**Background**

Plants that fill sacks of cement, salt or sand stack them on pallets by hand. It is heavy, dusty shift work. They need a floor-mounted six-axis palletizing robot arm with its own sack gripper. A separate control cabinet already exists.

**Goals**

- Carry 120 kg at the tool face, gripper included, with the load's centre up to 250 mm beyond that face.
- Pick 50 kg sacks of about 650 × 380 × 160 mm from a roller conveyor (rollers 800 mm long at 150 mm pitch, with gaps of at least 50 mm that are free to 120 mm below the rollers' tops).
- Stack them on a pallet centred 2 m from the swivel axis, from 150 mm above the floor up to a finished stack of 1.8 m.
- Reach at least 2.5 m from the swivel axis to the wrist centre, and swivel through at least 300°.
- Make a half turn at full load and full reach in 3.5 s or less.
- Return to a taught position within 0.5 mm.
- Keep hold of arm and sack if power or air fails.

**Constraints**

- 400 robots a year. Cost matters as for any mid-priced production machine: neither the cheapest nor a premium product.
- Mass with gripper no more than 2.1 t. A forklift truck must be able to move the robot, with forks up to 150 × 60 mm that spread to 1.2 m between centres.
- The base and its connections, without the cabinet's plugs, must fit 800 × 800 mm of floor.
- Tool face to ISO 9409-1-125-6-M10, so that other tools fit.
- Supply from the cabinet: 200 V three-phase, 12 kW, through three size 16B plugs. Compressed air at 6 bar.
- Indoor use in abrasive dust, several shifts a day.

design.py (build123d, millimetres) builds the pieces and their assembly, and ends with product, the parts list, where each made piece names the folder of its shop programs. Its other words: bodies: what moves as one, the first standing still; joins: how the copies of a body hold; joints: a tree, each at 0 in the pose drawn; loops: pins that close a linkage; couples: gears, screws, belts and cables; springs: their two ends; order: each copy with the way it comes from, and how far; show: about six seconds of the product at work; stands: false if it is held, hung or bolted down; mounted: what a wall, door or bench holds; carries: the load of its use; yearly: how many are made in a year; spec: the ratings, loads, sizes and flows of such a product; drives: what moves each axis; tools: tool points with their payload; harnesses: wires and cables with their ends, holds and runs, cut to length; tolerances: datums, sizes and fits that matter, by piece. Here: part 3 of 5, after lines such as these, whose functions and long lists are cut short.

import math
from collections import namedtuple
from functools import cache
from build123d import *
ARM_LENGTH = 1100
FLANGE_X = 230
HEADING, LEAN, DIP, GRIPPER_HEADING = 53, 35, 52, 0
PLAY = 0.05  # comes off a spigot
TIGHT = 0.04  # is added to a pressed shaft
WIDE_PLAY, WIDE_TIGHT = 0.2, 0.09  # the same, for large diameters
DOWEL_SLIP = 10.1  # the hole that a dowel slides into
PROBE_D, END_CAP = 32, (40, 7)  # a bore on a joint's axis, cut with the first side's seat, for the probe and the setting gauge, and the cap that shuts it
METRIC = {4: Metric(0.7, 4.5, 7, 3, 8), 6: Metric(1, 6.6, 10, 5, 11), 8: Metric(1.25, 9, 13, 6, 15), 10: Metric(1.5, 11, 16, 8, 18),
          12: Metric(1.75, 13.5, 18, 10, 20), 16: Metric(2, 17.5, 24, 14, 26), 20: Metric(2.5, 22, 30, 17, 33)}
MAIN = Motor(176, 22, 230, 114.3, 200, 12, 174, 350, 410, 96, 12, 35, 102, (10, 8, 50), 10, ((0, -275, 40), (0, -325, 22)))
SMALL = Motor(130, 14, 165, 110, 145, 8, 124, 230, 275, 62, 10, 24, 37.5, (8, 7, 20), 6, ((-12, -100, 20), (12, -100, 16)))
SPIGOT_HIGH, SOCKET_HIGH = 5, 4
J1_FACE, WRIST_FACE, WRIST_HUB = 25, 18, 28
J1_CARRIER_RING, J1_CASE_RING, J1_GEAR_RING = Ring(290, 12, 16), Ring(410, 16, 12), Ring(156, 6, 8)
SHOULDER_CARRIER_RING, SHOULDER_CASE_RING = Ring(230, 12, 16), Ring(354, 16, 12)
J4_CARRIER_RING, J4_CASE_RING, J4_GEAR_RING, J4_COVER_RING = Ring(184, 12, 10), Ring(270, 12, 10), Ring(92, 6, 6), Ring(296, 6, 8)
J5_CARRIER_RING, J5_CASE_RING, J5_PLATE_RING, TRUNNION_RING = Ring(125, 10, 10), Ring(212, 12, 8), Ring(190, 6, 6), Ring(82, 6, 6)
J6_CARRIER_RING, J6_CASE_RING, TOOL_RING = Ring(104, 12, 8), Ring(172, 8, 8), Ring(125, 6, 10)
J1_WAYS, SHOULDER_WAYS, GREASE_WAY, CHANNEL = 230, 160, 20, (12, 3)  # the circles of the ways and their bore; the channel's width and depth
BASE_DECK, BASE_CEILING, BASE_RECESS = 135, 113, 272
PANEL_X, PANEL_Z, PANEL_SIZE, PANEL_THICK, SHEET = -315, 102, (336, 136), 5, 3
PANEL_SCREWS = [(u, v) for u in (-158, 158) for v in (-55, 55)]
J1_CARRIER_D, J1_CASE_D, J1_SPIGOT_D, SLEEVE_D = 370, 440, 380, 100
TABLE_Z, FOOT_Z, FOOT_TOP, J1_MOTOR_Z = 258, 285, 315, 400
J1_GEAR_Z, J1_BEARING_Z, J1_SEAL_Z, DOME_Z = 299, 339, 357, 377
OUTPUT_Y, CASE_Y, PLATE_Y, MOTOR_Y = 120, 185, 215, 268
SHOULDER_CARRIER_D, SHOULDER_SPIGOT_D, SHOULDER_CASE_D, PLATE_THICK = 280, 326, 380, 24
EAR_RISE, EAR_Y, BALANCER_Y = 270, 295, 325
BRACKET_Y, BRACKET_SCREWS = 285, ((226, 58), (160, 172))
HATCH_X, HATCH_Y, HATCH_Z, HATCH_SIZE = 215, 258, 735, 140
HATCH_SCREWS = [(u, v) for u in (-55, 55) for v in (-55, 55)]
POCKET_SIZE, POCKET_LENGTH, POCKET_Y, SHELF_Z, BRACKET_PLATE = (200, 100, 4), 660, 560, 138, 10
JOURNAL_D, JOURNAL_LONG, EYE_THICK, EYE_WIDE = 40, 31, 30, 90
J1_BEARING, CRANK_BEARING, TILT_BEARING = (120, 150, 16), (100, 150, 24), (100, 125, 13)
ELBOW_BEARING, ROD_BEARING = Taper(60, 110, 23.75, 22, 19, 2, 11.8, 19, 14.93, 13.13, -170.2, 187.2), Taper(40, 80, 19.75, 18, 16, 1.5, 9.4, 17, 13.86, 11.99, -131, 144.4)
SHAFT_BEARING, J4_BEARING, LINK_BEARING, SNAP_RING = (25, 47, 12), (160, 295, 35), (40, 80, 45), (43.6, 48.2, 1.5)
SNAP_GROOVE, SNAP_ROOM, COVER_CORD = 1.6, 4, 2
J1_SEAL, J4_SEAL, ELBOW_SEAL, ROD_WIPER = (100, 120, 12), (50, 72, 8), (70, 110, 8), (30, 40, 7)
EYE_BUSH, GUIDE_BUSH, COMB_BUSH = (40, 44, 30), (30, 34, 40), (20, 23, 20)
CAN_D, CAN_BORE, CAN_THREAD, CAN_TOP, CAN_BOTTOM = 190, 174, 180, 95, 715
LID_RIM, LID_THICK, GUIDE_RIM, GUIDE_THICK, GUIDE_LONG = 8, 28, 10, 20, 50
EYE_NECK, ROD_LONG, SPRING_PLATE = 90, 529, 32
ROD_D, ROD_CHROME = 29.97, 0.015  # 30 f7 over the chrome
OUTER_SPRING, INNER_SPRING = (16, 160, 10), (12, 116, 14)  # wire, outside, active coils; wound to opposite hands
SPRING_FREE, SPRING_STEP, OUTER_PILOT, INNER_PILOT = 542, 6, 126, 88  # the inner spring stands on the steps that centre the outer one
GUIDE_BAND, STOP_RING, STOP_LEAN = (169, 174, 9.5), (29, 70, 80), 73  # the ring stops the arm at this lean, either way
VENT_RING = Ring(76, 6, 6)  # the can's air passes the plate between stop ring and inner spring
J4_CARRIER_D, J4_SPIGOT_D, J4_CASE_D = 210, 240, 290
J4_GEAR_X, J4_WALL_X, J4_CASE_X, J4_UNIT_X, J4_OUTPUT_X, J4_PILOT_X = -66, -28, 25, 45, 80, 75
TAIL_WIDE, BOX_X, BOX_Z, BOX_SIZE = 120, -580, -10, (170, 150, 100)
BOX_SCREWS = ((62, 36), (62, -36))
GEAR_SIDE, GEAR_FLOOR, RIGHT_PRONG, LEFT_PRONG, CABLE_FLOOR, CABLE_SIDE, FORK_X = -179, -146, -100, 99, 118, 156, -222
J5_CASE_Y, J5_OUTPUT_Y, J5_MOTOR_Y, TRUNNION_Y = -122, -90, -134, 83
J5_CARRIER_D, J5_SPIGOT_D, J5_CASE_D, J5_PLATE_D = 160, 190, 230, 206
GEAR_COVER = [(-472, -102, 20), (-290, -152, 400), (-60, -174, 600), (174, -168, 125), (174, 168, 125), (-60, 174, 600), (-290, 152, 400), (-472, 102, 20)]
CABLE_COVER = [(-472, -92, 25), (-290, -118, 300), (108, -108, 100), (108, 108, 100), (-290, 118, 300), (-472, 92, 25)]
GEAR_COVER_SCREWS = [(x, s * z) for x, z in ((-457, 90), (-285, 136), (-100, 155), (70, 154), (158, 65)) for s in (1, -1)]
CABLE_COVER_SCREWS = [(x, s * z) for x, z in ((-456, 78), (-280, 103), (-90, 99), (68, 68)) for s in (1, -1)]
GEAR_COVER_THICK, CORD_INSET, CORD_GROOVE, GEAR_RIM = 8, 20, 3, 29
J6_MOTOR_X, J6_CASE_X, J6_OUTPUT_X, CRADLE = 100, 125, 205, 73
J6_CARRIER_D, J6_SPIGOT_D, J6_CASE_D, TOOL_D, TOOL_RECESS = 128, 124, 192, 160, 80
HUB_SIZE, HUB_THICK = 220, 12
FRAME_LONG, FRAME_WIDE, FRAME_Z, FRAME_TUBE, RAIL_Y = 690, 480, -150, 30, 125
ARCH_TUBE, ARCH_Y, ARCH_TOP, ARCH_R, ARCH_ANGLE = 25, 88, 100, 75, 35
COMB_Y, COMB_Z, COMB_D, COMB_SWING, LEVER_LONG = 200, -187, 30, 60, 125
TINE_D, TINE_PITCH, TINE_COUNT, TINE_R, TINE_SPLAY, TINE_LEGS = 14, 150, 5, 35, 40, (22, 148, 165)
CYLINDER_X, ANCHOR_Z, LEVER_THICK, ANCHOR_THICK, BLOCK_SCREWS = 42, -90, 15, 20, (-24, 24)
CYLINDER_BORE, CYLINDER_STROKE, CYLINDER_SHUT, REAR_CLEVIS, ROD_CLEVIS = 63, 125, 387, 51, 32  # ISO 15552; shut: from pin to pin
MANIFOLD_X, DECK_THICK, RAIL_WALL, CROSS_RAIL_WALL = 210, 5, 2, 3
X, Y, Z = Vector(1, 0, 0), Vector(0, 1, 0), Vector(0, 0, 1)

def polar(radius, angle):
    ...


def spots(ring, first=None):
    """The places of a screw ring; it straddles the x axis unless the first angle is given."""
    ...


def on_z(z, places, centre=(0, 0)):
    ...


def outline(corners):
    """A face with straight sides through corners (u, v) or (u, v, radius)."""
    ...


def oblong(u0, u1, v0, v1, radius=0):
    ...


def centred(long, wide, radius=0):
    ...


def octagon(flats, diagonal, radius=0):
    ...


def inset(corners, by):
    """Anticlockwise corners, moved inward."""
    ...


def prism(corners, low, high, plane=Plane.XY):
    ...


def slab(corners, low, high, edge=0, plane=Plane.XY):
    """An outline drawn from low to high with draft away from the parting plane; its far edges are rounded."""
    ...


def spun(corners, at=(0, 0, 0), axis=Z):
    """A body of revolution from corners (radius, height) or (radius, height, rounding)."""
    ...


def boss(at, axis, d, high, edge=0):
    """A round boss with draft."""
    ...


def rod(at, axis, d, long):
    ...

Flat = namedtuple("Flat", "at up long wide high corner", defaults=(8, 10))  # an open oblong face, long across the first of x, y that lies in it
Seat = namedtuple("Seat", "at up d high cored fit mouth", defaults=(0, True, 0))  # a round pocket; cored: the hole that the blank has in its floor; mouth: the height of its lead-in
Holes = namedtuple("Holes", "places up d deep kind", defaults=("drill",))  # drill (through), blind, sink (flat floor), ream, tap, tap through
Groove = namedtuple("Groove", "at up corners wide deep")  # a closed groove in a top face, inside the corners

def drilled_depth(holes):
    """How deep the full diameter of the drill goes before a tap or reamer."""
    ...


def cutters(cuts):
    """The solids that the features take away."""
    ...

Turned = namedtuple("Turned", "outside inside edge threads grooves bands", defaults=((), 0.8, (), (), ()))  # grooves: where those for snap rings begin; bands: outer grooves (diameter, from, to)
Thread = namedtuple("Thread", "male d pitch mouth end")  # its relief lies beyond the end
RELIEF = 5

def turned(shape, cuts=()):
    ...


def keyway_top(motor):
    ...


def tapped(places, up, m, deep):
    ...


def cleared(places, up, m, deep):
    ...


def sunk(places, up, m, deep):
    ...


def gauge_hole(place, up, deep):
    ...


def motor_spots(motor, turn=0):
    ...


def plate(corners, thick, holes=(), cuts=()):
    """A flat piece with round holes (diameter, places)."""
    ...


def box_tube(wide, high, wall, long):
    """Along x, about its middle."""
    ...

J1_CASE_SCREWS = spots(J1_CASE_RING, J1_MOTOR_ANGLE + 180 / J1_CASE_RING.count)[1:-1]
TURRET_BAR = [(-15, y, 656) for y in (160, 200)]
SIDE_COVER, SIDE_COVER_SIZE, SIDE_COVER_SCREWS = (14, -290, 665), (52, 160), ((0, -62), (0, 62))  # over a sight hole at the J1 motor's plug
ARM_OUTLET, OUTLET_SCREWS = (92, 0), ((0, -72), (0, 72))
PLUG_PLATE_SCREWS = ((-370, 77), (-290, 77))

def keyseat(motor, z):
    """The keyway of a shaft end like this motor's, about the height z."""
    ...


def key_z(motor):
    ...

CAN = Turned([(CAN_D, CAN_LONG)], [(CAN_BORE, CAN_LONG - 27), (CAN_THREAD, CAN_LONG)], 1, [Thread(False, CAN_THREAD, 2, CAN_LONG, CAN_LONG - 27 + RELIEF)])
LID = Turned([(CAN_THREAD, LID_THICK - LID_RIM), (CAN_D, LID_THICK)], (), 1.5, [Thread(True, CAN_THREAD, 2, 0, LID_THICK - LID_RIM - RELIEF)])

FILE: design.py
JACK_HOLES = ((-66, 0), (66, 0))  # plugged in service
LID_CUTS = [Holes(on_z(LID_THICK, JACK_HOLES), Z, 12, LID_THICK, "tap through")]
GUIDE = Turned([(CAN_D, GUIDE_RIM), (CAN_BORE - 0.4, GUIDE_THICK), (OUTER_PILOT, GUIDE_THICK + SPRING_STEP), (60, GUIDE_LONG)], [ROD_WIPER[1:], (GUIDE_BUSH[1], GUIDE_LONG)], 1)
ROD_TIP = 32 + ROD_LONG + SPRING_PLATE + 28
PULL_ROD = Turned([(20, 32), (ROD_D, 32 + ROD_LONG), (20, ROD_TIP)], (), 1.5, [Thread(True, 20, 2.5, 0, 32 - RELIEF), Thread(True, 20, 2.5, ROD_TIP, 32 + ROD_LONG + RELIEF)])
PISTON = Turned([(INNER_PILOT, 8), (OUTER_PILOT, 8 + SPRING_STEP), (CAN_BORE - 2, SPRING_PLATE)], [(20.5, SPRING_PLATE)], 1, bands=[(GUIDE_BAND[0] - 0.4, 18, 27.7)])
PISTON_VENTS = [Holes(on_z(SPRING_PLATE, spots(VENT_RING)), Z, VENT_RING.m, SPRING_PLATE)]
UPPER_EYE = [(-EYE_WIDE / 2, -CAN_TOP), (EYE_WIDE / 2, -CAN_TOP), (EYE_WIDE / 2 - 6, 40, 36), (6 - EYE_WIDE / 2, 40, 36)]
LOWER_EYE = [(-EYE_WIDE / 2, -42, 26), (EYE_WIDE / 2, -42, 26), (EYE_WIDE / 2, 55, 10), (22, EYE_NECK + 3), (-22, EYE_NECK + 3), (-EYE_WIDE / 2, 55, 10)]
EYE_HOLE = [(40, [(0, 0)])]
UPPER_EYE_CUTS = [Seat((0, 0, -0.5), Z, EYE_BUSH[1], EYE_THICK + 1, EYE_HOLE[0][0], mouth=EYE_THICK + 0.5)]
LOWER_EYE_CUTS = UPPER_EYE_CUTS + [Flat((0, EYE_NECK, EYE_THICK / 2), Y, 70, 50, 4), tapped([(0, EYE_NECK, EYE_THICK / 2)], Y, 20, 37)]
UPPER_NIPPLE, LOWER_NIPPLE = (Holes([(0, y, EYE_THICK / 2)], Y * math.copysign(1, y), 6, abs(y) - 21, "tap through") for y in (UPPER_EYE[2][1], LOWER_EYE[0][1]))
SPRING_SEAT = CAN_BOTTOM - GUIDE_THICK


def balancer_span(lean):
    """From eye to eye."""
    return math.dist(polar(ARM_LENGTH, 90 - lean), (0, EAR_RISE))


def balancer_lean(lean):
    x, z = polar(ARM_LENGTH, 90 - lean)
    return math.degrees(math.atan2(x, z - EAR_RISE))


def spring_length(lean):
    """Of the outer spring."""
    return SPRING_SEAT - balancer_span(lean) + EYE_NECK + ROD_LONG + PISTON.outside[1][1]


SPRING_FITTED = spring_length(LEAN)
SLEEVE_LONG = round(spring_length(STOP_LEAN)) - SPRING_STEP - PISTON.outside[1][1] - STOP_RING[2]
SPRING_GUIDE = Turned([(INNER_PILOT, SLEEVE_LONG)], [(60 - WIDE_PLAY, GUIDE_LONG - GUIDE_THICK - SPRING_STEP + 1), (40, SLEEVE_LONG)], 3)


def make_balancer_can():
    return turned(CAN)


def make_balancer_lid():
    return turned(LID, LID_CUTS)


def make_balancer_guide():
    return turned(GUIDE)


def make_spring_guide():  # it keeps the inner spring straight, and the stop ring lands on it
    return turned(SPRING_GUIDE)


def make_balancer_rod():
    return turned(PULL_ROD)


def make_balancer_plate():
    return turned(PISTON, PISTON_VENTS)


def make_upper_eye():
    return plate(UPPER_EYE, EYE_THICK, EYE_HOLE, [*UPPER_EYE_CUTS, UPPER_NIPPLE])


def make_lower_eye():
    return plate(LOWER_EYE, EYE_THICK, EYE_HOLE, [*LOWER_EYE_CUTS, LOWER_NIPPLE])


def sleeve(bore, outside, long):
    with BuildPart() as piece:
        with BuildSketch():
            Circle(outside / 2)
            Circle(bore / 2, mode=Mode.SUBTRACT)
        extrude(amount=long)
    return piece.part


def make_outer_spring():  # both springs have closed and ground ends, and are shot-peened and preset
    """The room that its coils take."""
    return sleeve(OUTER_SPRING[1] - 2 * OUTER_SPRING[0], OUTER_SPRING[1], SPRING_FITTED)


def make_inner_spring():
    """The room that its coils take."""
    return sleeve(INNER_SPRING[1] - 2 * INNER_SPRING[0], INNER_SPRING[1], SPRING_FITTED - 2 * SPRING_STEP)


# ======== Wrist: covers, motor plate, trunnion and tool flange

WRIST_PORTS = [(-25, 95), (-25, -95), (-425, 0)]
GEAR_COVER_HOLES = [(METRIC[6].clear, GEAR_COVER_SCREWS)]
GEAR_COVER_CUTS = [Holes(on_z(GEAR_COVER_THICK, WRIST_PORTS), Z, 6, GEAR_COVER_THICK, "tap through")]
CORD_RIM = [(x, z, max(r, 14)) for x, z, r in inset(GEAR_COVER, CORD_INSET)]
GEAR_COVER_GROOVE = [Groove((0, 0, GEAR_COVER_THICK), Z, CORD_RIM, CORD_GROOVE, 0.75 * COVER_CORD)]  # in its inner face
J5_PLATE_THICK = J5_MOTOR_Y - GEAR_FLOOR
J5_PLATE = Turned([(J5_PLATE_D - PLAY, J5_PLATE_THICK)], [(SMALL.spigot, J5_PLATE_THICK)], 0.5)
J5_PLATE_CUTS = [cleared(on_z(J5_PLATE_THICK, spots(J5_PLATE_RING)), Z, 6, J5_PLATE_THICK), Holes(on_z(J5_PLATE_THICK, motor_spots(SMALL)), Z, 8, J5_PLATE_THICK, "tap through")]
TRUNNION = Turned([(TILT_BEARING[0] - 0.02, CABLE_FLOOR - TRUNNION_Y - TILT_BEARING[2] - 1), (TILT_BEARING[0] + TIGHT / 2, CABLE_FLOOR - TRUNNION_Y), (107, CABLE_FLOOR - TRUNNION_Y + 3)], [(64, CABLE_FLOOR - TRUNNION_Y + 3)], 1)
TRUNNION_CUTS = [sunk(on_z(TRUNNION.outside[-1][1], spots(TRUNNION_RING)), Z, 6, 7), cleared(on_z(TRUNNION.outside[-1][1] - 7, spots(TRUNNION_RING)), Z, 6, 31)]
TOOL_THICK = FLANGE_X - J6_OUTPUT_X + 4
TOOL_FLANGE = Turned([(TOOL_D, TOOL_THICK)], [(J6_CARRIER_D, 4), (40, TOOL_THICK - 8), (TOOL_RECESS, TOOL_THICK)])  # ISO 9409-1-125-6-M10
TOOL_DOWEL = [(TOOL_RING.circle / 2, 0)]
TOOL_FLANGE_CUTS = [
    sunk(on_z(TOOL_THICK, spots(J6_CARRIER_RING)), Z, 8, 11),
    cleared(on_z(TOOL_THICK - 11, spots(J6_CARRIER_RING)), Z, 8, 14),
    tapped(on_z(TOOL_THICK, spots(TOOL_RING)), Z, 10, 17),
    Holes(on_z(TOOL_THICK, TOOL_DOWEL), Z, 10, 18, "ream"),
]
TOOL_GAUGE = gauge_hole((-TOOL_D / 2, 0, 16), -X, 12)


def make_wrist_gear_cover():
    return plate(GEAR_COVER, GEAR_COVER_THICK, GEAR_COVER_HOLES, GEAR_COVER_CUTS + GEAR_COVER_GROOVE)


def make_wrist_cable_cover():
    return plate(CABLE_COVER, SHEET, [(METRIC[6].clear, CABLE_COVER_SCREWS)])


def make_j5_motor_plate():
    return turned(J5_PLATE, J5_PLATE_CUTS)


def make_trunnion():
    return turned(TRUNNION, TRUNNION_CUTS)


def make_tool_flange():
    return turned(TOOL_FLANGE, [*TOOL_FLANGE_CUTS, TOOL_GAUGE, TOOL_GAUGE._replace(kind="drill", deep=drilled_depth(TOOL_GAUGE))])  # the gauge hole is reamed to its floor


# ======== Panels, hatches and cable plates

PANEL_SOCKETS, PANEL_AIR, PANEL_EARTH, PANEL_BATTERY, PANEL_FUSE = ((-118, 0), (-60, 0), (-2, 0)), (35, -30), (-31, 50), (94, 0), (35, -4)
SOCKET_CUT_OUT, SOCKET_TAIL = (35, 82), (0, -18)  # cut-out and screws of a bulkhead housing of size 16B, EN 175301-801; the wires are gathered under its middle
SOCKET_SCREWS, BATTERY_SCREWS = [(u, v) for u in (-16, 16) for v in (-51.5, 51.5)], ((0, -50), (0, 50))
PANEL_HOLES = [(METRIC[6].clear, PANEL_SCREWS), (12.5, [PANEL_FUSE]), (16.5, [PANEL_AIR, *on_z(0, [PANEL_BATTERY], SOCKET_TAIL)])]
PANEL_CUTS = [Holes([p for at in PANEL_SOCKETS for p in on_z(PANEL_THICK, SOCKET_SCREWS, at)] + on_z(PANEL_THICK, BATTERY_SCREWS, PANEL_BATTERY), Z, 4, PANEL_THICK, "tap through")]
BAR_THICK, BAR_CLIP = 10, (-15, 0)
CABLE_BAR = [(-58, -16, 5), (216, -16, 5), (216, 16, 5), (134, 16, 3), (134, 2, 5), (-8, 2, 5), (-8, 16, 3), (-58, 16, 5)]  # the crank dips into its notch when the rear buffer is squeezed
CABLE_BAR_HOLES = [(METRIC[8].clear, [(p[1], 0) for p in TURRET_BAR])]
CABLE_BAR_CUTS = [Holes([(*BAR_CLIP, BAR_THICK)], Z, 6, BAR_THICK, "tap through")]
TAIL_SOCKETS = {"J5 drive": (-384, 0), "J6 drive": (-384, 36), "J5 encoder": (-348, 0), "J6 encoder": (-348, 36)}
POST_AT, CLIP_POST = (-262, 15), Turned([(16, 166)])
CLIP_POST_HOLES = [tapped([(0, 0, z)], up, 6, 16) for z, up in ((0, -Z), (CLIP_POST.outside[0][1], Z))]


def make_connector_panel():
    with BuildPart() as panel:
        add(plate(centred(*PANEL_SIZE, 6), PANEL_THICK, PANEL_HOLES, PANEL_CUTS))
        with BuildSketch():
            with Locations(*PANEL_SOCKETS):
                RectangleRounded(*SOCKET_CUT_OUT, 2)
        extrude(amount=PANEL_THICK, mode=Mode.SUBTRACT)
    return panel.part


def make_turret_hatch():
    return plate(centred(HATCH_SIZE, HATCH_SIZE, 12), SHEET, [(METRIC[6].clear, HATCH_SCREWS), (50.5, [(0, 0)])])


def make_turret_side_cover():
    return plate(centred(*SIDE_COVER_SIZE, 9), SHEET, [(METRIC[6].clear, SIDE_COVER_SCREWS)])


def make_cable_bar():
    return plate(CABLE_BAR, BAR_THICK, CABLE_BAR_HOLES, CABLE_BAR_CUTS)


def make_plug_plate():  # on the tail, where the forearm's harness plugs in
    return plate(oblong(-402, -248, -18, 88, 8), SHEET, [(METRIC[6].clear, [*PLUG_PLATE_SCREWS, POST_AT]), (16.5, TAIL_SOCKETS.values())])


def make_clip_post():  # it holds that harness on the J4 axis
    return turned(CLIP_POST, CLIP_POST_HOLES)


def make_arm_cable_plate():
    return plate(centred(62, 166, 8), SHEET, [(METRIC[6].clear, OUTLET_SCREWS), (40.5, [(0, 0)])])


# ======== Forklift pockets, each welded to a shelf, two gussets and two feet

BRACKET_FOOT = [(192, 30, 10), (256, 30, 20), (241, 124, 100), (171, 208, 20), (126, 162, 10)]
SHELF_LONG, SHELF_WIDE, GUSSET_X = 460, POCKET_Y + POCKET_SIZE[0] / 2 - BRACKET_Y - BRACKET_PLATE, 200
POCKET_Z = SHELF_Z + BRACKET_PLATE + POCKET_SIZE[1] / 2
POCKET_HOLES = [Holes([(end * BRACKET_SCREWS[1][0], side * POCKET_SIZE[0] / 2, BRACKET_SCREWS[1][1] - POCKET_Z) for end in (1, -1)], Y * side, 25, POCKET_SIZE[2] + 1)
                for side in (1, -1)]  # a driver reaches the upper screws through them


def make_forklift_pocket():
    with BuildPart() as pocket:
        add(box_tube(*POCKET_SIZE, POCKET_LENGTH))
        add(list(cutters(POCKET_HOLES)), mode=Mode.SUBTRACT)
    return pocket.part


def make_pocket_foot():
    return plate(BRACKET_FOOT, BRACKET_PLATE, [(METRIC[16].clear, BRACKET_SCREWS)])


def make_pocket_shelf():
    half = [(150, 150, 30), (150, 0), (SHELF_LONG / 2, 0), (SHELF_LONG / 2, SHELF_WIDE, 10)]
    return plate(half + [(-c[0], *c[1:]) for c in half[::-1]], BRACKET_PLATE)


def make_pocket_gusset():
    return plate([(0, 0), (0, -90), (20, -90), (SHELF_WIDE - 60, -12), (SHELF_WIDE - 60, 0)], BRACKET_PLATE)


# ======== Gripper: a welded frame, and two combs that air cylinders swing in under the sack

HUB_HOLES = [(METRIC[10].clear, spots(TOOL_RING)), (TOOL_RECESS - 6, [(0, 0)])]
HUB_CUTS = [Seat((0, 0, -0.5), Z, TOOL_RECESS, HUB_THICK + 1, TOOL_RECESS - 6, mouth=HUB_THICK + 0.5), Holes(on_z(HUB_THICK, TOOL_DOWEL), Z, DOWEL_SLIP, HUB_THICK + 1, "ream")]
CENTRING_RING = Turned([(TOOL_RECESS - PLAY, 7), (TOOL_RECESS + WIDE_TIGHT, 7 + HUB_THICK)], [(66, 7 + HUB_THICK)])
FRAME_TOP, FRAME_END = FRAME_Z + FRAME_TUBE / 2, (FRAME_LONG - FRAME_TUBE) / 2
ARCH_DROP = -HUB_THICK - ARCH_TUBE - FRAME_TOP
ARCH_SLOPE = (ARCH_DROP - 2 * ARCH_R * (1 - math.cos(math.radians(ARCH_ANGLE)))) / math.sin(math.radians(ARCH_ANGLE))
ARCH_FOOT = FRAME_LONG / 2 - ARCH_TOP - 2 * polar(ARCH_R, ARCH_ANGLE)[1] - polar(ARCH_SLOPE, ARCH_ANGLE)[0]
ARCH_LEGS = [(ARCH_FOOT, ARCH_ANGLE), (ARCH_SLOPE, -ARCH_ANGLE), (2 * ARCH_TOP, -ARCH_ANGLE), (ARCH_SLOPE, ARCH_ANGLE), (ARCH_FOOT, 0)]  # straight, then bend
TINE_ROOT, TINE_CHAMFER = 12, 2
TINE_PATH = list(zip((TINE_LEGS[0] + TINE_ROOT, *TINE_LEGS[1:]), (-TINE_SPLAY, -90, 0)))
TINE_Y = polar(TINE_LEGS[0], TINE_SPLAY)[1] + TINE_R - polar(TINE_R, TINE_SPLAY)[0]
TINE_PLACES = [TINE_PITCH * (k - (TINE_COUNT - 1) / 2) for k in range(TINE_COUNT)]
COMB_LONG = 2 * FRAME_END + COMB_BUSH[2]
COMB_SHAFT = Turned([(COMB_BUSH[0] - 2 * PLAY, COMB_BUSH[2] + 0.5), (COMB_D, COMB_LONG - COMB_BUSH[2] - 0.5), (COMB_BUSH[0] - 2 * PLAY, COMB_LONG)], edge=0.5)
COMB_SHAFT_HOLES = [Holes([(COMB_D / 2, 0, COMB_LONG / 2 + x) for x in TINE_PLACES], X, TINE_D + 0.2, COMB_D)]
BLOCK_WIDE, BLOCK_TOP, BLOCK_BOTTOM = 70, FRAME_Z - FRAME_TUBE / 2 - COMB_Z, -18
BLOCK_CUTS = [Holes([(0, 0, COMB_BUSH[2])], Z, COMB_BUSH[1], COMB_BUSH[2] + 1, "ream"), tapped([(x, BLOCK_TOP, COMB_BUSH[2] / 2) for x in BLOCK_SCREWS], Y, 8, 19)]
CLEVIS_PIN, TIE_BAR, COMB_WIDE, SIDE_PLATE = 16, 20, 630, (90, 2)
LEVER = [(-31, -30, 26), (31, -30, 26), (13, LEVER_LONG + 16, 13), (-13, LEVER_LONG + 16, 13)]
LEVER_HOLES = [(COMB_D + 0.3, [(0, 0)])]
LEVER_CUTS = [Holes([(0, LEVER_LONG, LEVER_THICK)], Z, CLEVIS_PIN, LEVER_THICK + 1, "ream")]
LEVER_PIN = Vector(COMB_Y, COMB_Z) + polar(LEVER_LONG, 90 - COMB_SWING / 2)
ANCHOR_Y = LEVER_PIN.X - math.sqrt((CYLINDER_SHUT + CYLINDER_STROKE) ** 2 - (LEVER_PIN.Y - ANCHOR_Z) ** 2)  # the end of the stroke stops the shut comb
ANCHOR_FOOT, ANCHOR_DROP = -RAIL_Y - FRAME_TUBE / 2 - ANCHOR_Y, FRAME_TOP - ANCHOR_Z
ANCHOR = [(-14, -46, 20), (16, ANCHOR_DROP - FRAME_TUBE, 20), (ANCHOR_FOOT, ANCHOR_DROP - FRAME_TUBE), (ANCHOR_FOOT, ANCHOR_DROP), (14, ANCHOR_DROP, 8), (14, 15, 13), (-14, 15, 13)]
ANCHOR_CUTS = [Holes([(0, 0, ANCHOR_THICK)], Z, CLEVIS_PIN, ANCHOR_THICK + 1, "ream")]
MANIFOLD_SCREWS = ((0, -32), (0, 32))
DECK = centred(90, 2 * RAIL_Y + 20, 4)
DECK_CUTS = [Holes(on_z(DECK_THICK, MANIFOLD_SCREWS), Z, 4, DECK_THICK, "tap through")]


def bent(section, heading, legs, radius):
    """Stock that starts at the origin and is bent in the xy plane."""
    with BuildPart() as piece:
        with BuildLine() as path:
            here, way = Vector(), Vector(polar(1, heading))
            for straight, bend in legs:
                here = Line(here, here + way * straight) @ 1
                if bend:
                    arc = JernArc(here, way, radius, bend)
                    here, way = arc @ 1, way.rotate(Axis.Z, bend)
        sweep(Plane((0, 0, 0), Z, Vector(polar(1, heading))) * section, path.line)
    return piece.part


def make_gripper_hub():
    return plate(centred(HUB_SIZE, HUB_SIZE, 15), HUB_THICK, HUB_HOLES, HUB_CUTS)


def make_centring_ring():
    return turned(CENTRING_RING)


def make_gripper_arch():
    inner = ARCH_TUBE - 2 * RAIL_WALL
    return bent(outline(centred(ARCH_TUBE, ARCH_TUBE, 2 * RAIL_WALL)) - outline(centred(inner, inner, RAIL_WALL)), 0, ARCH_LEGS, ARCH_R)


def make_gripper_rail():
    return box_tube(FRAME_TUBE, FRAME_TUBE, RAIL_WALL, FRAME_LONG - 2 * FRAME_TUBE)


CROSS_RAIL_SCREWS = [(side * COMB_Y + u, 0) for side in (1, -1) for u in BLOCK_SCREWS]  # their heads pass the upper wall, and bear on the lower one
CROSS_RAIL_HOLES = [cleared(on_z(FRAME_TUBE / 2, CROSS_RAIL_SCREWS), Z, 8, FRAME_TUBE), Holes(on_z(FRAME_TUBE / 2, CROSS_RAIL_SCREWS), Z, METRIC[8].sink, CROSS_RAIL_WALL + 1)]


def make_gripper_cross_rail():
    with BuildPart() as rail:
        add(box_tube(FRAME_TUBE, FRAME_TUBE, CROSS_RAIL_WALL, FRAME_WIDE))
        add(list(cutters(CROSS_RAIL_HOLES)), mode=Mode.SUBTRACT)
    return rail.part


def make_gripper_deck():
    return plate(DECK, DECK_THICK, (), DECK_CUTS)


def make_cylinder_anchor():
    return plate(ANCHOR, ANCHOR_THICK, (), ANCHOR_CUTS)


def make_comb_block():
    return plate(oblong(-BLOCK_WIDE / 2, BLOCK_WIDE / 2, BLOCK_BOTTOM, BLOCK_TOP), COMB_BUSH[2], (), BLOCK_CUTS)


def make_comb_shaft():
    return turned(COMB_SHAFT, COMB_SHAFT_HOLES)


def make_comb_lever():
    return plate(LEVER, LEVER_THICK, LEVER_HOLES, LEVER_CUTS)


def make_tine():
    with BuildPart() as tine:
        add(bent(Face(Wire.make_circle(TINE_D / 2)), TINE_SPLAY - 90, TINE_PATH, TINE_R))
        chamfer(tine.faces().filter_by(GeomType.PLANE).edges(), TINE_CHAMFER)
    return tine.part


def make_comb_tie_bar():
    return box_tube(TIE_BAR, TIE_BAR, RAIL_WALL, COMB_WIDE)


def make_comb_side_plate():
    return plate(centred(COMB_WIDE, SIDE_PLATE[0], 6), SIDE_PLATE[1])

# ======== Bought: servo motors

def seal_groove(bore, cord, z, way):
    """The groove for an O-ring in a face at z; way points into the metal."""
    return spun(oblong(bore / 2 - 0.3, bore / 2 + 1.25 * cord, *sorted((z, z + way * 0.8 * cord))))


def bores(places, d, z0, z1):
    return [rod((u, v, z0), Z, d, z1 - z0) for u, v in places]


def motor_rooms(motor):
    """Front and rear of the stator, and of the brake."""
    return -motor.flange - 14, -0.72 * motor.length, -0.72 * motor.length - 20, 8 - motor.length


def make_motor_housing(motor):
    front, rear, brake_front, brake_rear = motor_rooms(motor)
    with BuildPart() as housing:
        add(prism(octagon(motor.square, motor.corners, 6), -motor.flange, 0))
        add(prism(octagon(motor.body - 3, motor.body + 1, 8), -motor.length, -motor.flange))
        for z0, z1 in ((front - 14, -motor.flange), (-motor.length, rear)):  # end shields
            add(prism(octagon(motor.body, motor.body + 4, 8), z0, z1))
        add(turned(Turned([(motor.spigot - PLAY, SPIGOT_HIGH)])))
        add(prism(oblong(-0.17 * motor.body, 0.17 * motor.body, rear + 12, rear + 12 + 0.4 * motor.body, 2), 0, motor.body / 2 - 0.7, Plane.XZ))  # the rating plate
        add([rod((motor.body / 2 - 4, y, z), X, d, SOCKET_HIGH + 4) for y, z, d in motor.sockets])
        add(bores([(0, 0)], motor.body - 20, rear, front) + bores([(0, 0)], motor.body - 36, brake_rear, brake_front), mode=Mode.SUBTRACT)
        add(bores([(0, 0)], motor.shaft + 4.2, -motor.length, SPIGOT_HIGH), mode=Mode.SUBTRACT)
        add([rod((0, 0, z), Z, 2 * motor.shaft + 8, 14) for z in (front, rear - 14)], mode=Mode.SUBTRACT)
        add([*bores(motor_spots(motor), METRIC[motor.screw].clear, -motor.flange, 0), seal_groove(motor.spigot // 1 + 6, 3, 0, -1)], mode=Mode.SUBTRACT)
    return housing.part


def make_motor_stator(motor):
    front, rear = motor_rooms(motor)[:2]
    return turned(Turned([(motor.body - 36, 16), (motor.body - 20, front - rear - 20), (motor.body - 36, front - rear - 4)], [(motor.rotor + 1.6, front - rear - 4)], 2))


def make_motor_rotor(motor):
    front, rear = motor_rooms(motor)[:2]
    steps = [(12, -motor.length), (motor.shaft + 4, rear), (motor.shaft + 10, rear + 18), (motor.rotor, front - 18), (motor.shaft + 10, front), (motor.shaft + 4, motor.collar), (motor.shaft - 0.02, motor.tip)]
    with BuildPart() as rotor:
        with Locations((0, 0, -motor.length - 20)):
            add(turned(Turned([(d, z + motor.length + 20) for d, z in steps], edge=0.5)))
        add([*cutters([keyseat(motor, key_z(motor))]), *bores([(0, 0)], motor.end_screw, motor.tip - 2.6 * motor.end_screw, motor.tip)], mode=Mode.SUBTRACT)
    return rotor.part


def make_motor_bearing(motor):
    return sleeve(motor.shaft + 4.04, 2 * motor.shaft + 8, 14)


def make_motor_brake(motor):
    return sleeve(motor.shaft + 4.2, motor.body - 36, motor_rooms(motor)[2] - motor_rooms(motor)[3])


def make_motor_encoder(motor):
    return sleeve(12.1, 0.55 * motor.body, 28)


def make_motor_cap(motor):
    deep = motor.cap - motor.length
    with BuildPart() as cap:
        add(slab(octagon(motor.body - 10, motor.body - 2, 14), -deep, 0, 7))
        add(prism(octagon(motor.body, motor.body + 8, 10), -9, 0))
        for x, y, _ in octagon(motor.body - 12, motor.body - 4):  # a rib on each corner
            add(boss((x, y, -8), -Z, 0.05 * motor.body, deep - 16, 1.5))
        add(slab(octagon(motor.body - 17, motor.body - 9, 11), 3.5 - deep, 0, 4), mode=Mode.SUBTRACT)
    return cap.part


# ======== Bought: cycloidal reducers. Each has a case, a carrier and an input; their discs, pins, lip seals and built-in bearings are left out

def unit_ring(outside, inside, start, less=()):
    with BuildPart() as ring:
        with Locations((0, 0, start)):
            add(turned(Turned(*([(d, z - start) for d, z in steps] for steps in (outside, inside)), 1)))
        for hole in less:
            add(hole, mode=Mode.SUBTRACT)
    return ring.part


CASE_SEAL = {"J1": 385, "Shoulder": 330, "J4": 244, "J5": 193, "J6": 128}  # bores of the O-rings
CARRIER_SEAL = {"J1": 330, "Shoulder": 260, "J4": 200, "J5": 142}


def carrier_holes(name, ring, top, first=None):
    """Screw holes with their heads sunk at the top, and the groove for the O-ring that goes round them all."""
    size, places = METRIC[ring.m], spots(ring, first)
    return [bores(places, size.clear, 0, top), bores(places, size.sink, top - ring.m - 1, top), seal_groove(CARRIER_SEAL[name], 3, 0, 1)]


def grease_ways(circle, top):
    return bores([polar(circle / 2, angle) for angle in (60, 180, 300)], GREASE_WAY, 0, top)


def key_slot(motor, z0, z1):
    return prism(oblong(0, keyway_top(motor), -motor.key[0] / 2, motor.key[0] / 2), z0, z1)


J1_HIGH = TABLE_Z - BASE_DECK
J1_GEAR_SEAT = J1_GEAR_Z - BASE_DECK


def make_j1_reducer_carrier():
    return unit_ring([(J1_CARRIER_D - PLAY, 28), (340, J1_HIGH - 6)], [(130, J1_HIGH - 6)], 0,
                     [*carrier_holes("J1", J1_CARRIER_RING, J1_HIGH - 6, 0), grease_ways(J1_WAYS, J1_HIGH - 6)])


def make_j1_reducer_case():
    return unit_ring([(J1_CASE_D, J1_HIGH), (J1_SPIGOT_D - WIDE_PLAY, J1_HIGH + 7)], [(340.1, J1_HIGH + 7)], 28.1,
                     [bores(J1_CASE_SCREWS, 12, J1_HIGH - 30, J1_HIGH), seal_groove(CASE_SEAL["J1"], 3, J1_HIGH, -1)])


def make_j1_reducer_input():
    top = J1_BEARING_Z + J1_BEARING[2] - BASE_DECK
    return unit_ring([(129.9, J1_HIGH - 5.9), (140, J1_GEAR_SEAT - 22), (180, J1_GEAR_SEAT), (130 - PLAY, J1_BEARING_Z - BASE_DECK), (J1_BEARING[0], top)], [(106, top)], 20,
                     [bores(spots(J1_GEAR_RING), 8, J1_GEAR_SEAT - 19, J1_GEAR_SEAT)])


SHOULDER_HIGH = PLATE_Y - OUTPUT_Y


def make_shoulder_reducer_carrier():
    return unit_ring([(SHOULDER_CARRIER_D - PLAY, 40), (296, 70), (SHOULDER_CARRIER_D - PLAY, SHOULDER_HIGH - 1)], [(0, 30), (60.1, SHOULDER_HIGH - 1)], 0,
                     [*carrier_holes("Shoulder", SHOULDER_CARRIER_RING, SHOULDER_HIGH - 1), grease_ways(SHOULDER_WAYS, SHOULDER_HIGH - 1)])


def make_shoulder_reducer_case():
    seat = CASE_Y - OUTPUT_Y
    return unit_ring([(SHOULDER_SPIGOT_D - PLAY, seat), (SHOULDER_CASE_D, SHOULDER_HIGH), (SHOULDER_SPIGOT_D - PLAY, SHOULDER_HIGH + 5)],
                     [(SHOULDER_CARRIER_D + PLAY, 39.9), (296.1, 70.1), (SHOULDER_CARRIER_D + PLAY, SHOULDER_HIGH + 5)], 19,
                     [bores(spots(SHOULDER_CASE_RING), METRIC[12].clear, seat, SHOULDER_HIGH), seal_groove(CASE_SEAL["Shoulder"], 3, SHOULDER_HIGH, -1)])


def make_shoulder_reducer_input():
    top = MOTOR_Y - MAIN.collar - OUTPUT_Y
    return unit_ring([(60, top)], [(0, 42), (MAIN.shaft, top)], 30.1, [key_slot(MAIN, 50, top)])


J4_HIGH, J4_SEAT, J4_GEAR_SEAT = 70, J4_UNIT_X - J4_CASE_X, J4_UNIT_X - J4_GEAR_X - WRIST_FACE


def make_j4_reducer_carrier():
    return unit_ring([(J4_BEARING[0] - PLAY, 0), (220, 45), (J4_CARRIER_D - PLAY, J4_HIGH)], [(72.1, 14.9), (84.1, 55.1), (72.1, J4_HIGH)], -5, carrier_holes("J4", J4_CARRIER_RING, J4_HIGH))


def make_j4_reducer_case():
    return unit_ring([(J4_CASE_D, J4_SEAT), (J4_SPIGOT_D - PLAY, J4_HIGH)], [(220.1, 45.1), (J4_CARRIER_D + PLAY, J4_HIGH)], 0,
                     [bores(spots(J4_CASE_RING), METRIC[10].clear, 0, J4_SEAT), seal_groove(CASE_SEAL["J4"], 3, J4_SEAT, -1), seal_groove(CASE_SEAL["J4"], 3, 0, 1)])


def make_j4_reducer_input():
    top = J4_GEAR_SEAT + WRIST_FACE
    return unit_ring([(72, 15), (84, 55), (72, J4_HIGH + 0.1), (110, J4_GEAR_SEAT), (72 - PLAY, top)], [(56, top)], 3, [bores(spots(J4_GEAR_RING), 6, J4_GEAR_SEAT - 16, J4_GEAR_SEAT)])


J5_HIGH, J5_SEAT, J5_SHAFT = 52, J5_OUTPUT_Y - J5_CASE_Y, J5_OUTPUT_Y - J5_MOTOR_Y


def make_j5_reducer_carrier():
    return unit_ring([(J5_CARRIER_D - PLAY, 20), (170, 40), (J5_CARRIER_D - PLAY, J5_HIGH)], [(0, 8), (40.1, 40.1), (28.1, J5_HIGH)], 0, carrier_holes("J5", J5_CARRIER_RING, J5_HIGH))


def make_j5_reducer_case():
    return unit_ring([(J5_SPIGOT_D - PLAY, J5_SEAT), (J5_CASE_D, J5_SEAT + 16)], [(J5_CARRIER_D + PLAY, 19.9), (170.1, 40.1), (J5_CARRIER_D + PLAY, J5_SEAT + 16)], 11,
                     [bores(spots(J5_CASE_RING), METRIC[8].clear, J5_SEAT, J5_SEAT + 16), seal_groove(CASE_SEAL["J5"], 3, J5_SEAT, 1)])


def make_j5_reducer_input():
    top = J5_SHAFT + SMALL.tip
    return unit_ring([(40, 40), (28, J5_SHAFT + SMALL.collar), (SMALL.shaft - 0.02, top)], [(0, top)], 8.1, [*cutters([keyseat(SMALL, J5_SHAFT + key_z(SMALL))]), bores([(0, 0)], 6, top - 16, top)])


J6_HIGH = J6_OUTPUT_X - J6_CASE_X
J6_PORTS = [Holes([(0, side * J6_CASE_D / 2, 62)], Y * side, 6, 28, "tap through") for side in (1, -1)]  # grease in and out


def make_j6_reducer_carrier():
    return unit_ring([(J6_CARRIER_D - PLAY, 20), (138, J6_HIGH - 9)], [(0, 30), (40.1, J6_HIGH - 9)], 0, [bores(spots(J6_CARRIER_RING), 8, 0, 19)])


def make_j6_reducer_case():
    return unit_ring([(154, J6_HIGH - 30), (J6_CASE_D, J6_HIGH), (J6_SPIGOT_D - PLAY, J6_HIGH + 4)], [(J6_CARRIER_D + PLAY, 19.9), (138.1, J6_HIGH - 8.9), (40.1, J6_HIGH + 4)], 7,
                     [bores(spots(J6_CASE_RING), METRIC[8].clear, J6_HIGH - 30, J6_HIGH), seal_groove(CASE_SEAL["J6"], 3, J6_HIGH, -1), *cutters(J6_PORTS)])


def make_j6_reducer_input():
    top = J6_OUTPUT_X - J6_MOTOR_X - SMALL.collar
    return unit_ring([(40, top)], [(0, 62), (SMALL.shaft, top)], 30.1, [key_slot(SMALL, 66, top)])


# ======== Bought: bearings, seals, fasteners and fittings

def ball_row(size, grow=0):
    bore, outside, wide = size
    return Solid.make_torus((bore + outside) / 4, 0.15 * (outside - bore) + grow, Plane.XY.offset(wide / 2))


def make_ball_inner(size):
    """The inner ring with its row of balls."""
    with BuildPart() as ring:
        add(turned(Turned([(0.7 * size[0] + 0.3 * size[1], size[2])], [(size[0], size[2])], 0.5)))
        add(ball_row(size))
    return ring.part


def make_ball_outer(size):
    with BuildPart() as ring:
        add(turned(Turned([(size[1], size[2])], [(0.3 * size[0] + 0.7 * size[1], size[2])], 0.5)))
        add(ball_row(size, 0.04), mode=Mode.SUBTRACT)
    return ring.part


def raceway(size, angle, z):
    return (z - size.apex) * math.tan(math.radians(angle)) + PLAY, z


def make_taper_cup(size):
    """Its back lies on z = 0."""
    return spun([raceway(size, size.race, 0), (size.outside / 2, 0, 1.5), (size.outside / 2, size.cup), raceway(size, size.race, size.cup)])


def make_taper_cone(size):
    """The inner ring with its rollers and cage."""
    low, high = (raceway(size, 2 * size.lean - size.race, size.wide - share * size.cone) for share in (0.87, 0.19))
    front, small_rib, large_rib = size.wide - size.cone, low[0] + 0.12 * size.roller, high[0] + 0.35 * size.roller
    long, taper = 0.68 * size.cone, math.tan(math.radians(size.race - size.lean))
    cage = [((size.bore + size.outside) / 4 + 0.2 * size.roller + z * math.tan(math.radians(size.lean)), (low[1] + high[1]) / 2 + z) for z in (-0.41 * size.cone, 0.41 * size.cone)]
    with BuildPart() as ring:
        add(spun(cage + [(r - 0.12 * size.roller, z) for r, z in cage[::-1]]))
        with PolarLocations(0, size.count), Locations(Pos(0, 0, size.apex) * Rot(0, size.lean, 0) * Pos(0, 0, size.middle)):
            Cone((size.middle - long / 2) * taper, (size.middle + long / 2) * taper, long)
        add(spun([(size.bore / 2, front), (small_rib, front), (small_rib, low[1]), low, high, (large_rib, high[1]), (large_rib, size.wide), (size.bore / 2, size.wide, size.corner)]))
    return ring.part


ROWS = [turn * Pos(0, 0, LINK_BEARING[2] / 2 - ROD_BEARING.wide) for turn in (Rot(0, 0, 0), Rot(180, 0, 0))]  # of the link bearing, back to back


def make_link_outer():
    """One ring with both raceways, and a lip seal at each end."""
    end, outside = LINK_BEARING[2] / 2, LINK_BEARING[1] / 2
    back, front = ((r, z + end - ROD_BEARING.wide) for r, z in (raceway(ROD_BEARING, ROD_BEARING.race, z) for z in (0, ROD_BEARING.cup)))
    half = [back, front, (front[0], end - 1.5), (29.7, end - 1.5), (29.7, end - 0.3), (front[0], end - 0.3), (front[0], end), (outside, end, 1.5)]
    return spun(half + [(r, -z, *rounding) for r, z, *rounding in half[::-1]])


def make_link_inner():
    """Both cones, which a clip keeps together."""
    with BuildPart() as rings:
        with Locations(*ROWS):
            add(make_taper_cone(ROD_BEARING))
        add(spun(oblong(LINK_BEARING[0] / 2, 24, -5, 5)))
    return rings.part


def roller_row(grow=0):
    pitch, middle, half = sum(J4_BEARING[:2]) / 4, J4_BEARING[2] / 2, 10 + grow
    return spun([(pitch - half, middle), (pitch, middle - half), (pitch + half, middle), (pitch, middle + half)])


def make_crossed_inner():
    """The inner ring with its row of crossed rollers."""
    bore, _, wide = J4_BEARING
    with BuildPart() as ring:
        add(turned(Turned([(216, wide)], [(bore, wide)], 1), [cleared(on_z(wide, spots(J4_CARRIER_RING)), Z, 10, wide)]))
        add(roller_row())
    return ring.part


def make_crossed_outer():
    _, outside, wide = J4_BEARING
    places = on_z(wide, spots(J4_CASE_RING))
    with BuildPart() as ring:
        add(turned(Turned([(outside, wide)], [(238, wide)], 1), [cleared(places, Z, 10, wide), sunk(places, Z, 10, 11)]))
        add(roller_row(0.04), mode=Mode.SUBTRACT)
    return ring.part


def make_snap_ring(size, gap):
    """A circlip's lugs are left off."""
    with BuildPart() as ring:
        add(sleeve(*size))
        Box(size[1], gap, 2 * size[2], align=(Align.MIN, Align.CENTER, Align.CENTER), mode=Mode.SUBTRACT)
    return ring.part


def make_end_cap():
    r, high = (END_CAP[0] + WIDE_TIGHT) / 2, END_CAP[1]
    return spun([(r - 2, 0), (r - 0.5, 0), (r, 1), (r, high), (0, high), (0, high - 2), (r - 2, high - 2)])


def make_drain_plug(m):
    with BuildPart() as plug:
        add(spun([(0, -m), (m / 2 - 0.6, -m), (m / 2, 0.6 - m), (m / 2, 0), (0, 0)]))
        with BuildSketch():
            RegularPolygon(m / 4, 6, major_radius=False)
        extrude(amount=-0.39 * m, mode=Mode.SUBTRACT)
    return plug.part


def make_cover_ring():
    path = outline(inset(CORD_RIM, CORD_GROOVE / 2)).outer_wire()
    with BuildPart() as ring:
        sweep(Face(Wire.make_circle(COVER_CORD / 2, Plane(path @ 0, Z, path % 0))), path)
    return ring.part


def make_lip_seal(size):
    bore, outside, wide = size[0] / 2, size[1] / 2, size[2]
    return spun([(bore + 1, 0), (outside, 0), (outside, wide), (outside - 2, wide), (outside - 2, 2), (bore + 3, 2), (bore + 3, wide - 1), (bore, wide - 2), (bore, wide - 3)])


def make_rod_wiper():
    bore, outside, wide = ROD_D / 2, ROD_WIPER[1] / 2, ROD_WIPER[2]
    return spun([(bore + 1, 0), (outside, 0), (outside, wide - 2), (bore + 2.5, wide - 2), (bore + 0.8, wide), (bore, wide), (bore, wide - 1)])


def make_eye_bush():
    """Its hole lies on +y, and feeds a groove round its bore."""
    bore, _, wide = EYE_BUSH
    with BuildPart() as bush:
        add(sleeve(*EYE_BUSH))
        add([rod((0, 0, wide / 2 - 2), Z, bore + 1.2, 4), rod((0, 0, wide / 2), Y, 6, bore)], mode=Mode.SUBTRACT)
    return bush.part


def make_o_ring(bore):
    with BuildPart() as ring:
        Torus(bore / 2 + 1.5, 1.5)
    return ring.part


def make_cap_screw(m, long):
    size = METRIC[m]
    with BuildPart() as screw:
        add(spun([(0, -long), (0.46 * m, -long), (m / 2, 0.04 * m - long), (m / 2, 0), (size.head / 2, 0), (size.head / 2, 0.9 * m), (0.44 * size.head, m), (0, m)]))
        with BuildSketch(Plane.XY.offset(m)):
            RegularPolygon(size.key / 2, 6, major_radius=False)
        extrude(amount=-0.55 * m, mode=Mode.SUBTRACT)
    return screw.part


def make_button_screw(long):
    with BuildPart() as screw:
        add(spun([(0, -long), (3, -long), (3, 0), (5.25, 0), (5.25, 0.7), (4.2, 2.3), (2.6, 3.3), (0, 3.3)]))
        with BuildSketch(Plane.XY.offset(3.3)):
            RegularPolygon(2, 6, major_radius=False)
        extrude(amount=-2, mode=Mode.SUBTRACT)
    return screw.part


def make_nut(m, flats, high):
    with BuildPart() as nut:
        with BuildSketch():
            RegularPolygon(flats / 2, 6, major_radius=False)
            Circle(m / 2, mode=Mode.SUBTRACT)
        extrude(amount=high)
    return nut.part


def make_rod_nut():
    with BuildPart() as nut:
        add(make_nut(20, 30, 18))
        add(spun([(10, 18), (14.1, 18), (14.1, 22), (12, 24), (10, 24)]))
    return nut.part


def make_fuse_holder():
    return spun([(0, -24), (5, -24), (5, -12), (6, -12), (6, 0), (8, 0), (8, 3), (6.5, 3), (6.5, 12, 1), (0, 12)])


def make_box_vent():
    with BuildPart() as vent:
        add(spun([(3.5, 5), (3.5, -9), (6, -9), (6, 8, 1), (0, 8), (0, 5)]))
        add(make_nut(10, 17, 5))
    return vent.part


def make_earth_stud(shank):
    """The ring lug lies between its foot and its lock washer."""
    with BuildPart() as stud:
        add(turned(Turned([(12, 2), (6, 3.2), (11, 4.2), (6, 14)], edge=0.3)))
        add(Pos(0, 0, 4.2) * make_nut(6, 10, 5))
        if shank:
            add(rod((0, 0, 0), -Z, 6, shank))
    return stud.part


def make_key(motor):
    wide, high, long = motor.key
    with BuildPart() as key:
        with BuildSketch(Plane((0, 0, 0), Z, X)):
            SlotOverall(long - 0.1, wide - 0.02)
        extrude(amount=high)
    return key.part


def make_buffer(d, high, m, stud):
    return spun([(0, -stud), (m / 2, -stud), (m / 2, 0), (d / 2, 0), (d / 2 - 1, high, 4), (0, high)])


def make_grease_nipple():
    with BuildPart() as nipple:
        add(spun([(0, -5.5), (3, -5.5), (3, 4), (2, 7), (3.3, 9), (2, 11), (0, 11)]))
        add(make_nut(4, 8, 4))
    return nipple.part


def make_gland(m, bore):
    with BuildPart() as gland:
        add(spun([(bore / 2 + 2, -10), (m / 2, -10), (m / 2, 18), (bore / 2 + 3, 26), (bore / 2, 26), (bore / 2, 6)]))
        add(make_nut(m - 2, m + 4, 5))
        with Locations((0, 0, 9)):
            add(make_nut(m - 2, m + 4, 9))
    return gland.part


def make_clip(bore, reach):
    """A cushioned P-clip: its screw is at the origin, and its eye lies along x."""
    with BuildPart() as clip:
        with BuildSketch(Plane.YZ):
            add(outline(oblong(-reach, 8, 0, 3)))
            with Locations((-reach, bore / 2 + 2.6)):
                Circle(bore / 2 + 2.5)
                Circle(bore / 2, mode=Mode.SUBTRACT)
        extrude(amount=7.5, both=True)
        Cylinder(3.3, 6, mode=Mode.SUBTRACT)
    return clip.part


def make_panel_socket():
    with BuildPart() as socket:
        add(plate(centred(43, 113, 4), 5, [(METRIC[4].clear, SOCKET_SCREWS)]))
        add(prism(centred(43, 93, 6), 5, 29))
        add(prism(centred(35, 85, 3), 16, 29), mode=Mode.SUBTRACT)
        add(prism(centred(34, 78, 2), -10, 0))
    return socket.part


def make_tail_socket(d):
    with BuildPart() as socket:
        add(spun([(0, -10), (8, -10), (8, 4), (d / 2, 4), (d / 2, 18, 0.5), (0, 18)]))
        add(make_nut(14, 20, 4))
    return socket.part


def make_battery_box():
    with BuildPart() as box:
        add(plate(centred(84, 112, 6), 5, [(METRIC[4].clear, BATTERY_SCREWS)]))
        add(slab(centred(82, 82, 12), 5, 78, 4))
        add(rod((*SOCKET_TAIL, -8), Z, 15, 8))
    return box.part


def make_air_fitting(m, hose, shank):
    """A push-in fitting that takes a hose at each end."""
    with BuildPart() as fitting:
        add(spun([(hose / 2 - 1, -shank), (m / 2, -shank), (m / 2, 16), (hose / 2 - 1, 16)]))
        add(make_nut(m - 2, m + 5, 6))
    return fitting.part


BOX_LID_SCREWS = [(u * (BOX_SIZE[0] / 2 - 9), v * (BOX_SIZE[1] / 2 - 9)) for u in (1, -1) for v in (1, -1)]
BOX_WALL, BOX_GLAND, VALVE_AT, VALVE_SCREWS = 4, (BOX_SIZE[0] / 2, 10, 48), (-52, -8), ((-25, 0), (25, 0))
BOX_OUTLETS, BOX_VENT = [(BOX_SIZE[0] / 2, y, 78) for y in (47, -30)], (BOX_SIZE[0] / 2, -42, 32)
VALVE_PORTS, MANIFOLD_IN, MANIFOLD_OUT = (-15, 0, 15), (-14, 14), (-21, -7, 7, 21)
VALVE_HOLES = [(VALVE_AT[0], VALVE_AT[1] + u) for u, _ in VALVE_SCREWS]


def make_valve_box():
    long, wide, deep = BOX_SIZE
    with BuildPart() as box:
        add(plate(centred(long, wide, 8), deep, [(METRIC[6].clear, BOX_SCREWS)]))
        with BuildSketch(Plane.XY.offset(BOX_WALL + 4)):
            RectangleRounded(long - 2 * BOX_WALL, wide - 2 * BOX_WALL, 4)
            with Locations(*BOX_LID_SCREWS):
                RectangleRounded(14, 14, 4, mode=Mode.SUBTRACT)
        extrude(amount=deep, mode=Mode.SUBTRACT)
        add([*bores(BOX_LID_SCREWS, 4, deep - 14, deep), *bores(VALVE_HOLES, 4, 0, BOX_WALL + 4), rod(BOX_GLAND, -X, 32.5, BOX_WALL)], mode=Mode.SUBTRACT)
        add([rod(at, -X, 12.5, BOX_WALL) for at in (*BOX_OUTLETS, BOX_VENT)], mode=Mode.SUBTRACT)
    return box.part


def make_valve_box_lid():
    return plate(centred(*BOX_SIZE[:2], 8), BOX_WALL, [(METRIC[4].clear, BOX_LID_SCREWS)])


def make_valve():
    with BuildPart() as valve:
        add(plate(centred(70, 30, 2), 23, [(METRIC[4].clear, VALVE_SCREWS)]))
        add(prism(centred(30, 28, 3), 23, 62))
        add([rod((x, 15, 12), Y, 12, 10) for x in VALVE_PORTS] + [rod((0, 14, 48), Y, 9, 5)])
    return valve.part


def make_holding_valve():
    with BuildPart() as valve:
        add(plate(centred(40, 78, 2), 26, [(METRIC[4].clear, MANIFOLD_SCREWS)]))
        for y in MANIFOLD_IN:  # an inlet, the cap of a check valve, and a Y fitting
            add([rod((0, y, 26), Z, 11, 10), prism([polar(10, 60 * k) for k in range(6)], 0, 8, Plane((20, y, 13), Y, X)), prism(oblong(y - 13, y + 13, 7, 19, 5), -24, -20, Plane.YZ)])
        add([rod((-20, y, 13), -X, 11, 10) for y in MANIFOLD_OUT])
        add([rod((11, side * 39, 13), Y * side, 11, 14) for side in (1, -1)])  # the silencers of the quick exhausts
    return valve.part


CYLINDER_REAR, CYLINDER_CAP, CYLINDER_SQUARE, PISTON_ROD, PORT_HIGH = 32, 40.5, 75, 20, 50
CYLINDER_BODY, BARREL_SQUARE, CYLINDER_COLLAR = 121, 72, 45  # body: its length less the stroke
CYLINDER_FRONT = CYLINDER_REAR + CYLINDER_BODY + CYLINDER_STROKE
CYLINDER_PORTS = (CYLINDER_REAR + CYLINDER_CAP / 2, CYLINDER_FRONT - CYLINDER_CAP / 2)
BARREL_ENDS = (CYLINDER_REAR + CYLINDER_CAP, CYLINDER_FRONT - CYLINDER_CAP)


def clevis(wide, z0, z1, tongue, gap):
    with BuildPart() as fork:
        add(prism(centred(wide, ROD_CLEVIS, 2), z0, z1))
        add([prism(centred(tongue + 1, 40), *gap), rod((-wide, 0, 0), X, CLEVIS_PIN, 2 * wide)], mode=Mode.SUBTRACT)
    return fork.part


def make_air_cylinder_body():
    """Its rear pin is at the origin."""
    with BuildPart() as body:
        add(clevis(REAR_CLEVIS, -16, 22, ANCHOR_THICK, (-17, 21)))
        add([prism(centred(CYLINDER_SQUARE, CYLINDER_SQUARE, 6), *ends) for ends in ((21, BARREL_ENDS[0]), (BARREL_ENDS[1], CYLINDER_FRONT))])
        add([prism(centred(BARREL_SQUARE, BARREL_SQUARE, 11), *BARREL_ENDS), rod((0, 0, CYLINDER_FRONT), Z, CYLINDER_COLLAR, 27)])
        add(bores([(0, 0)], CYLINDER_BORE, *BARREL_ENDS) + bores([(0, 0)], PISTON_ROD + 0.1, BARREL_ENDS[1], CYLINDER_FRONT + 27), mode=Mode.SUBTRACT)
        add([rod((PORT_HIGH, 0, z), -X, 14, 14) for z in CYLINDER_PORTS])
    return body.part


def make_air_cylinder_rod():
    """Its pin is at the origin."""
    rear, front = BARREL_ENDS[0] - CYLINDER_SHUT, BARREL_ENDS[1] - CYLINDER_SHUT - CYLINDER_STROKE
    with BuildPart() as piston:
        add(clevis(ROD_CLEVIS, -64, 19, LEVER_THICK, (-32, 20)))
        add(Pos(0, 0, -72) * make_nut(16, 24, 8))
        add(bores([(0, 0)], PISTON_ROD, front, -64) + bores([(0, 0)], CYLINDER_BORE - 0.1, rear, front))
    return piston.part


def make_clevis_pin(grip):
    r, z = CLEVIS_PIN / 2 - PLAY, grip / 2
    return spun([(0, -z - 4), (11, -z - 4), (11, -z), (r, -z), (r, z + 0.3), (6, z + 0.3), (6, z + 1.65), (r, z + 1.65), (r, z + 4), (r - 1, z + 5), (0, z + 5)])


def make_e_clip():
    with BuildPart() as clip:
        with BuildSketch():
            Circle(11.5)
            Circle(6, mode=Mode.SUBTRACT)
            Polygon((0, -5.1), (12, -5.8), (12, 5.8), (0, 5.1), align=None, mode=Mode.SUBTRACT)
        extrude(amount=1.3)
    return clip.part

# ======== The list of pieces

YELLOW, GREY, BLACK, DARK = "#e3bd12 paint", "#4b4d4c paint", "#17181a paint", "#3a3636 paint"
IRON, DUCTILE, CAST_ALLOY, ALLOY = "cast iron", "ductile iron", "aluminium A356", "aluminium 6061-T6"
MILD, S355, C45, GEAR_STEEL, PIN_STEEL = "mild steel S235", "structural steel S355", "steel C45", "case-hardening steel 16MnCr5", "alloy steel 42CrMo4"
PIECES, MAKERS = {}, {}


def made(maker, material, finish, **words):
    folder = maker.__name__[len("make_"):]
    name = folder.replace("_", " ").capitalize()
    PIECES[name], MAKERS[name] = {"folder": folder, "material": material, "finish": finish, **words}, maker


def bought(name, sold_as, maker, *sizes, **words):
    PIECES[name], MAKERS[name] = {"bought": sold_as, **words}, lambda: maker(*sizes)
    return name


def threads_of(shape=None, cuts=()):
    """The threads by which made pieces screw together."""
    listed = [{"male": t.male, "d": t.d, "pitch": t.pitch, "from": [0, 0, t.mouth], "to": [0, 0, t.end]} for t in (shape.threads if shape else ())]
    return listed + [{"male": False, "d": c.d, "pitch": METRIC[c.d].pitch, "from": p, "to": Vector(p) - c.up * c.deep} for c in cuts for p in c.places]


def thread_holes(places, m, z0, z1, male=False, pitch=None):
    return [{"male": male, "d": m, "pitch": pitch or METRIC[m].pitch, "from": [u, v, z0], "to": [u, v, z1]} for u, v in places]
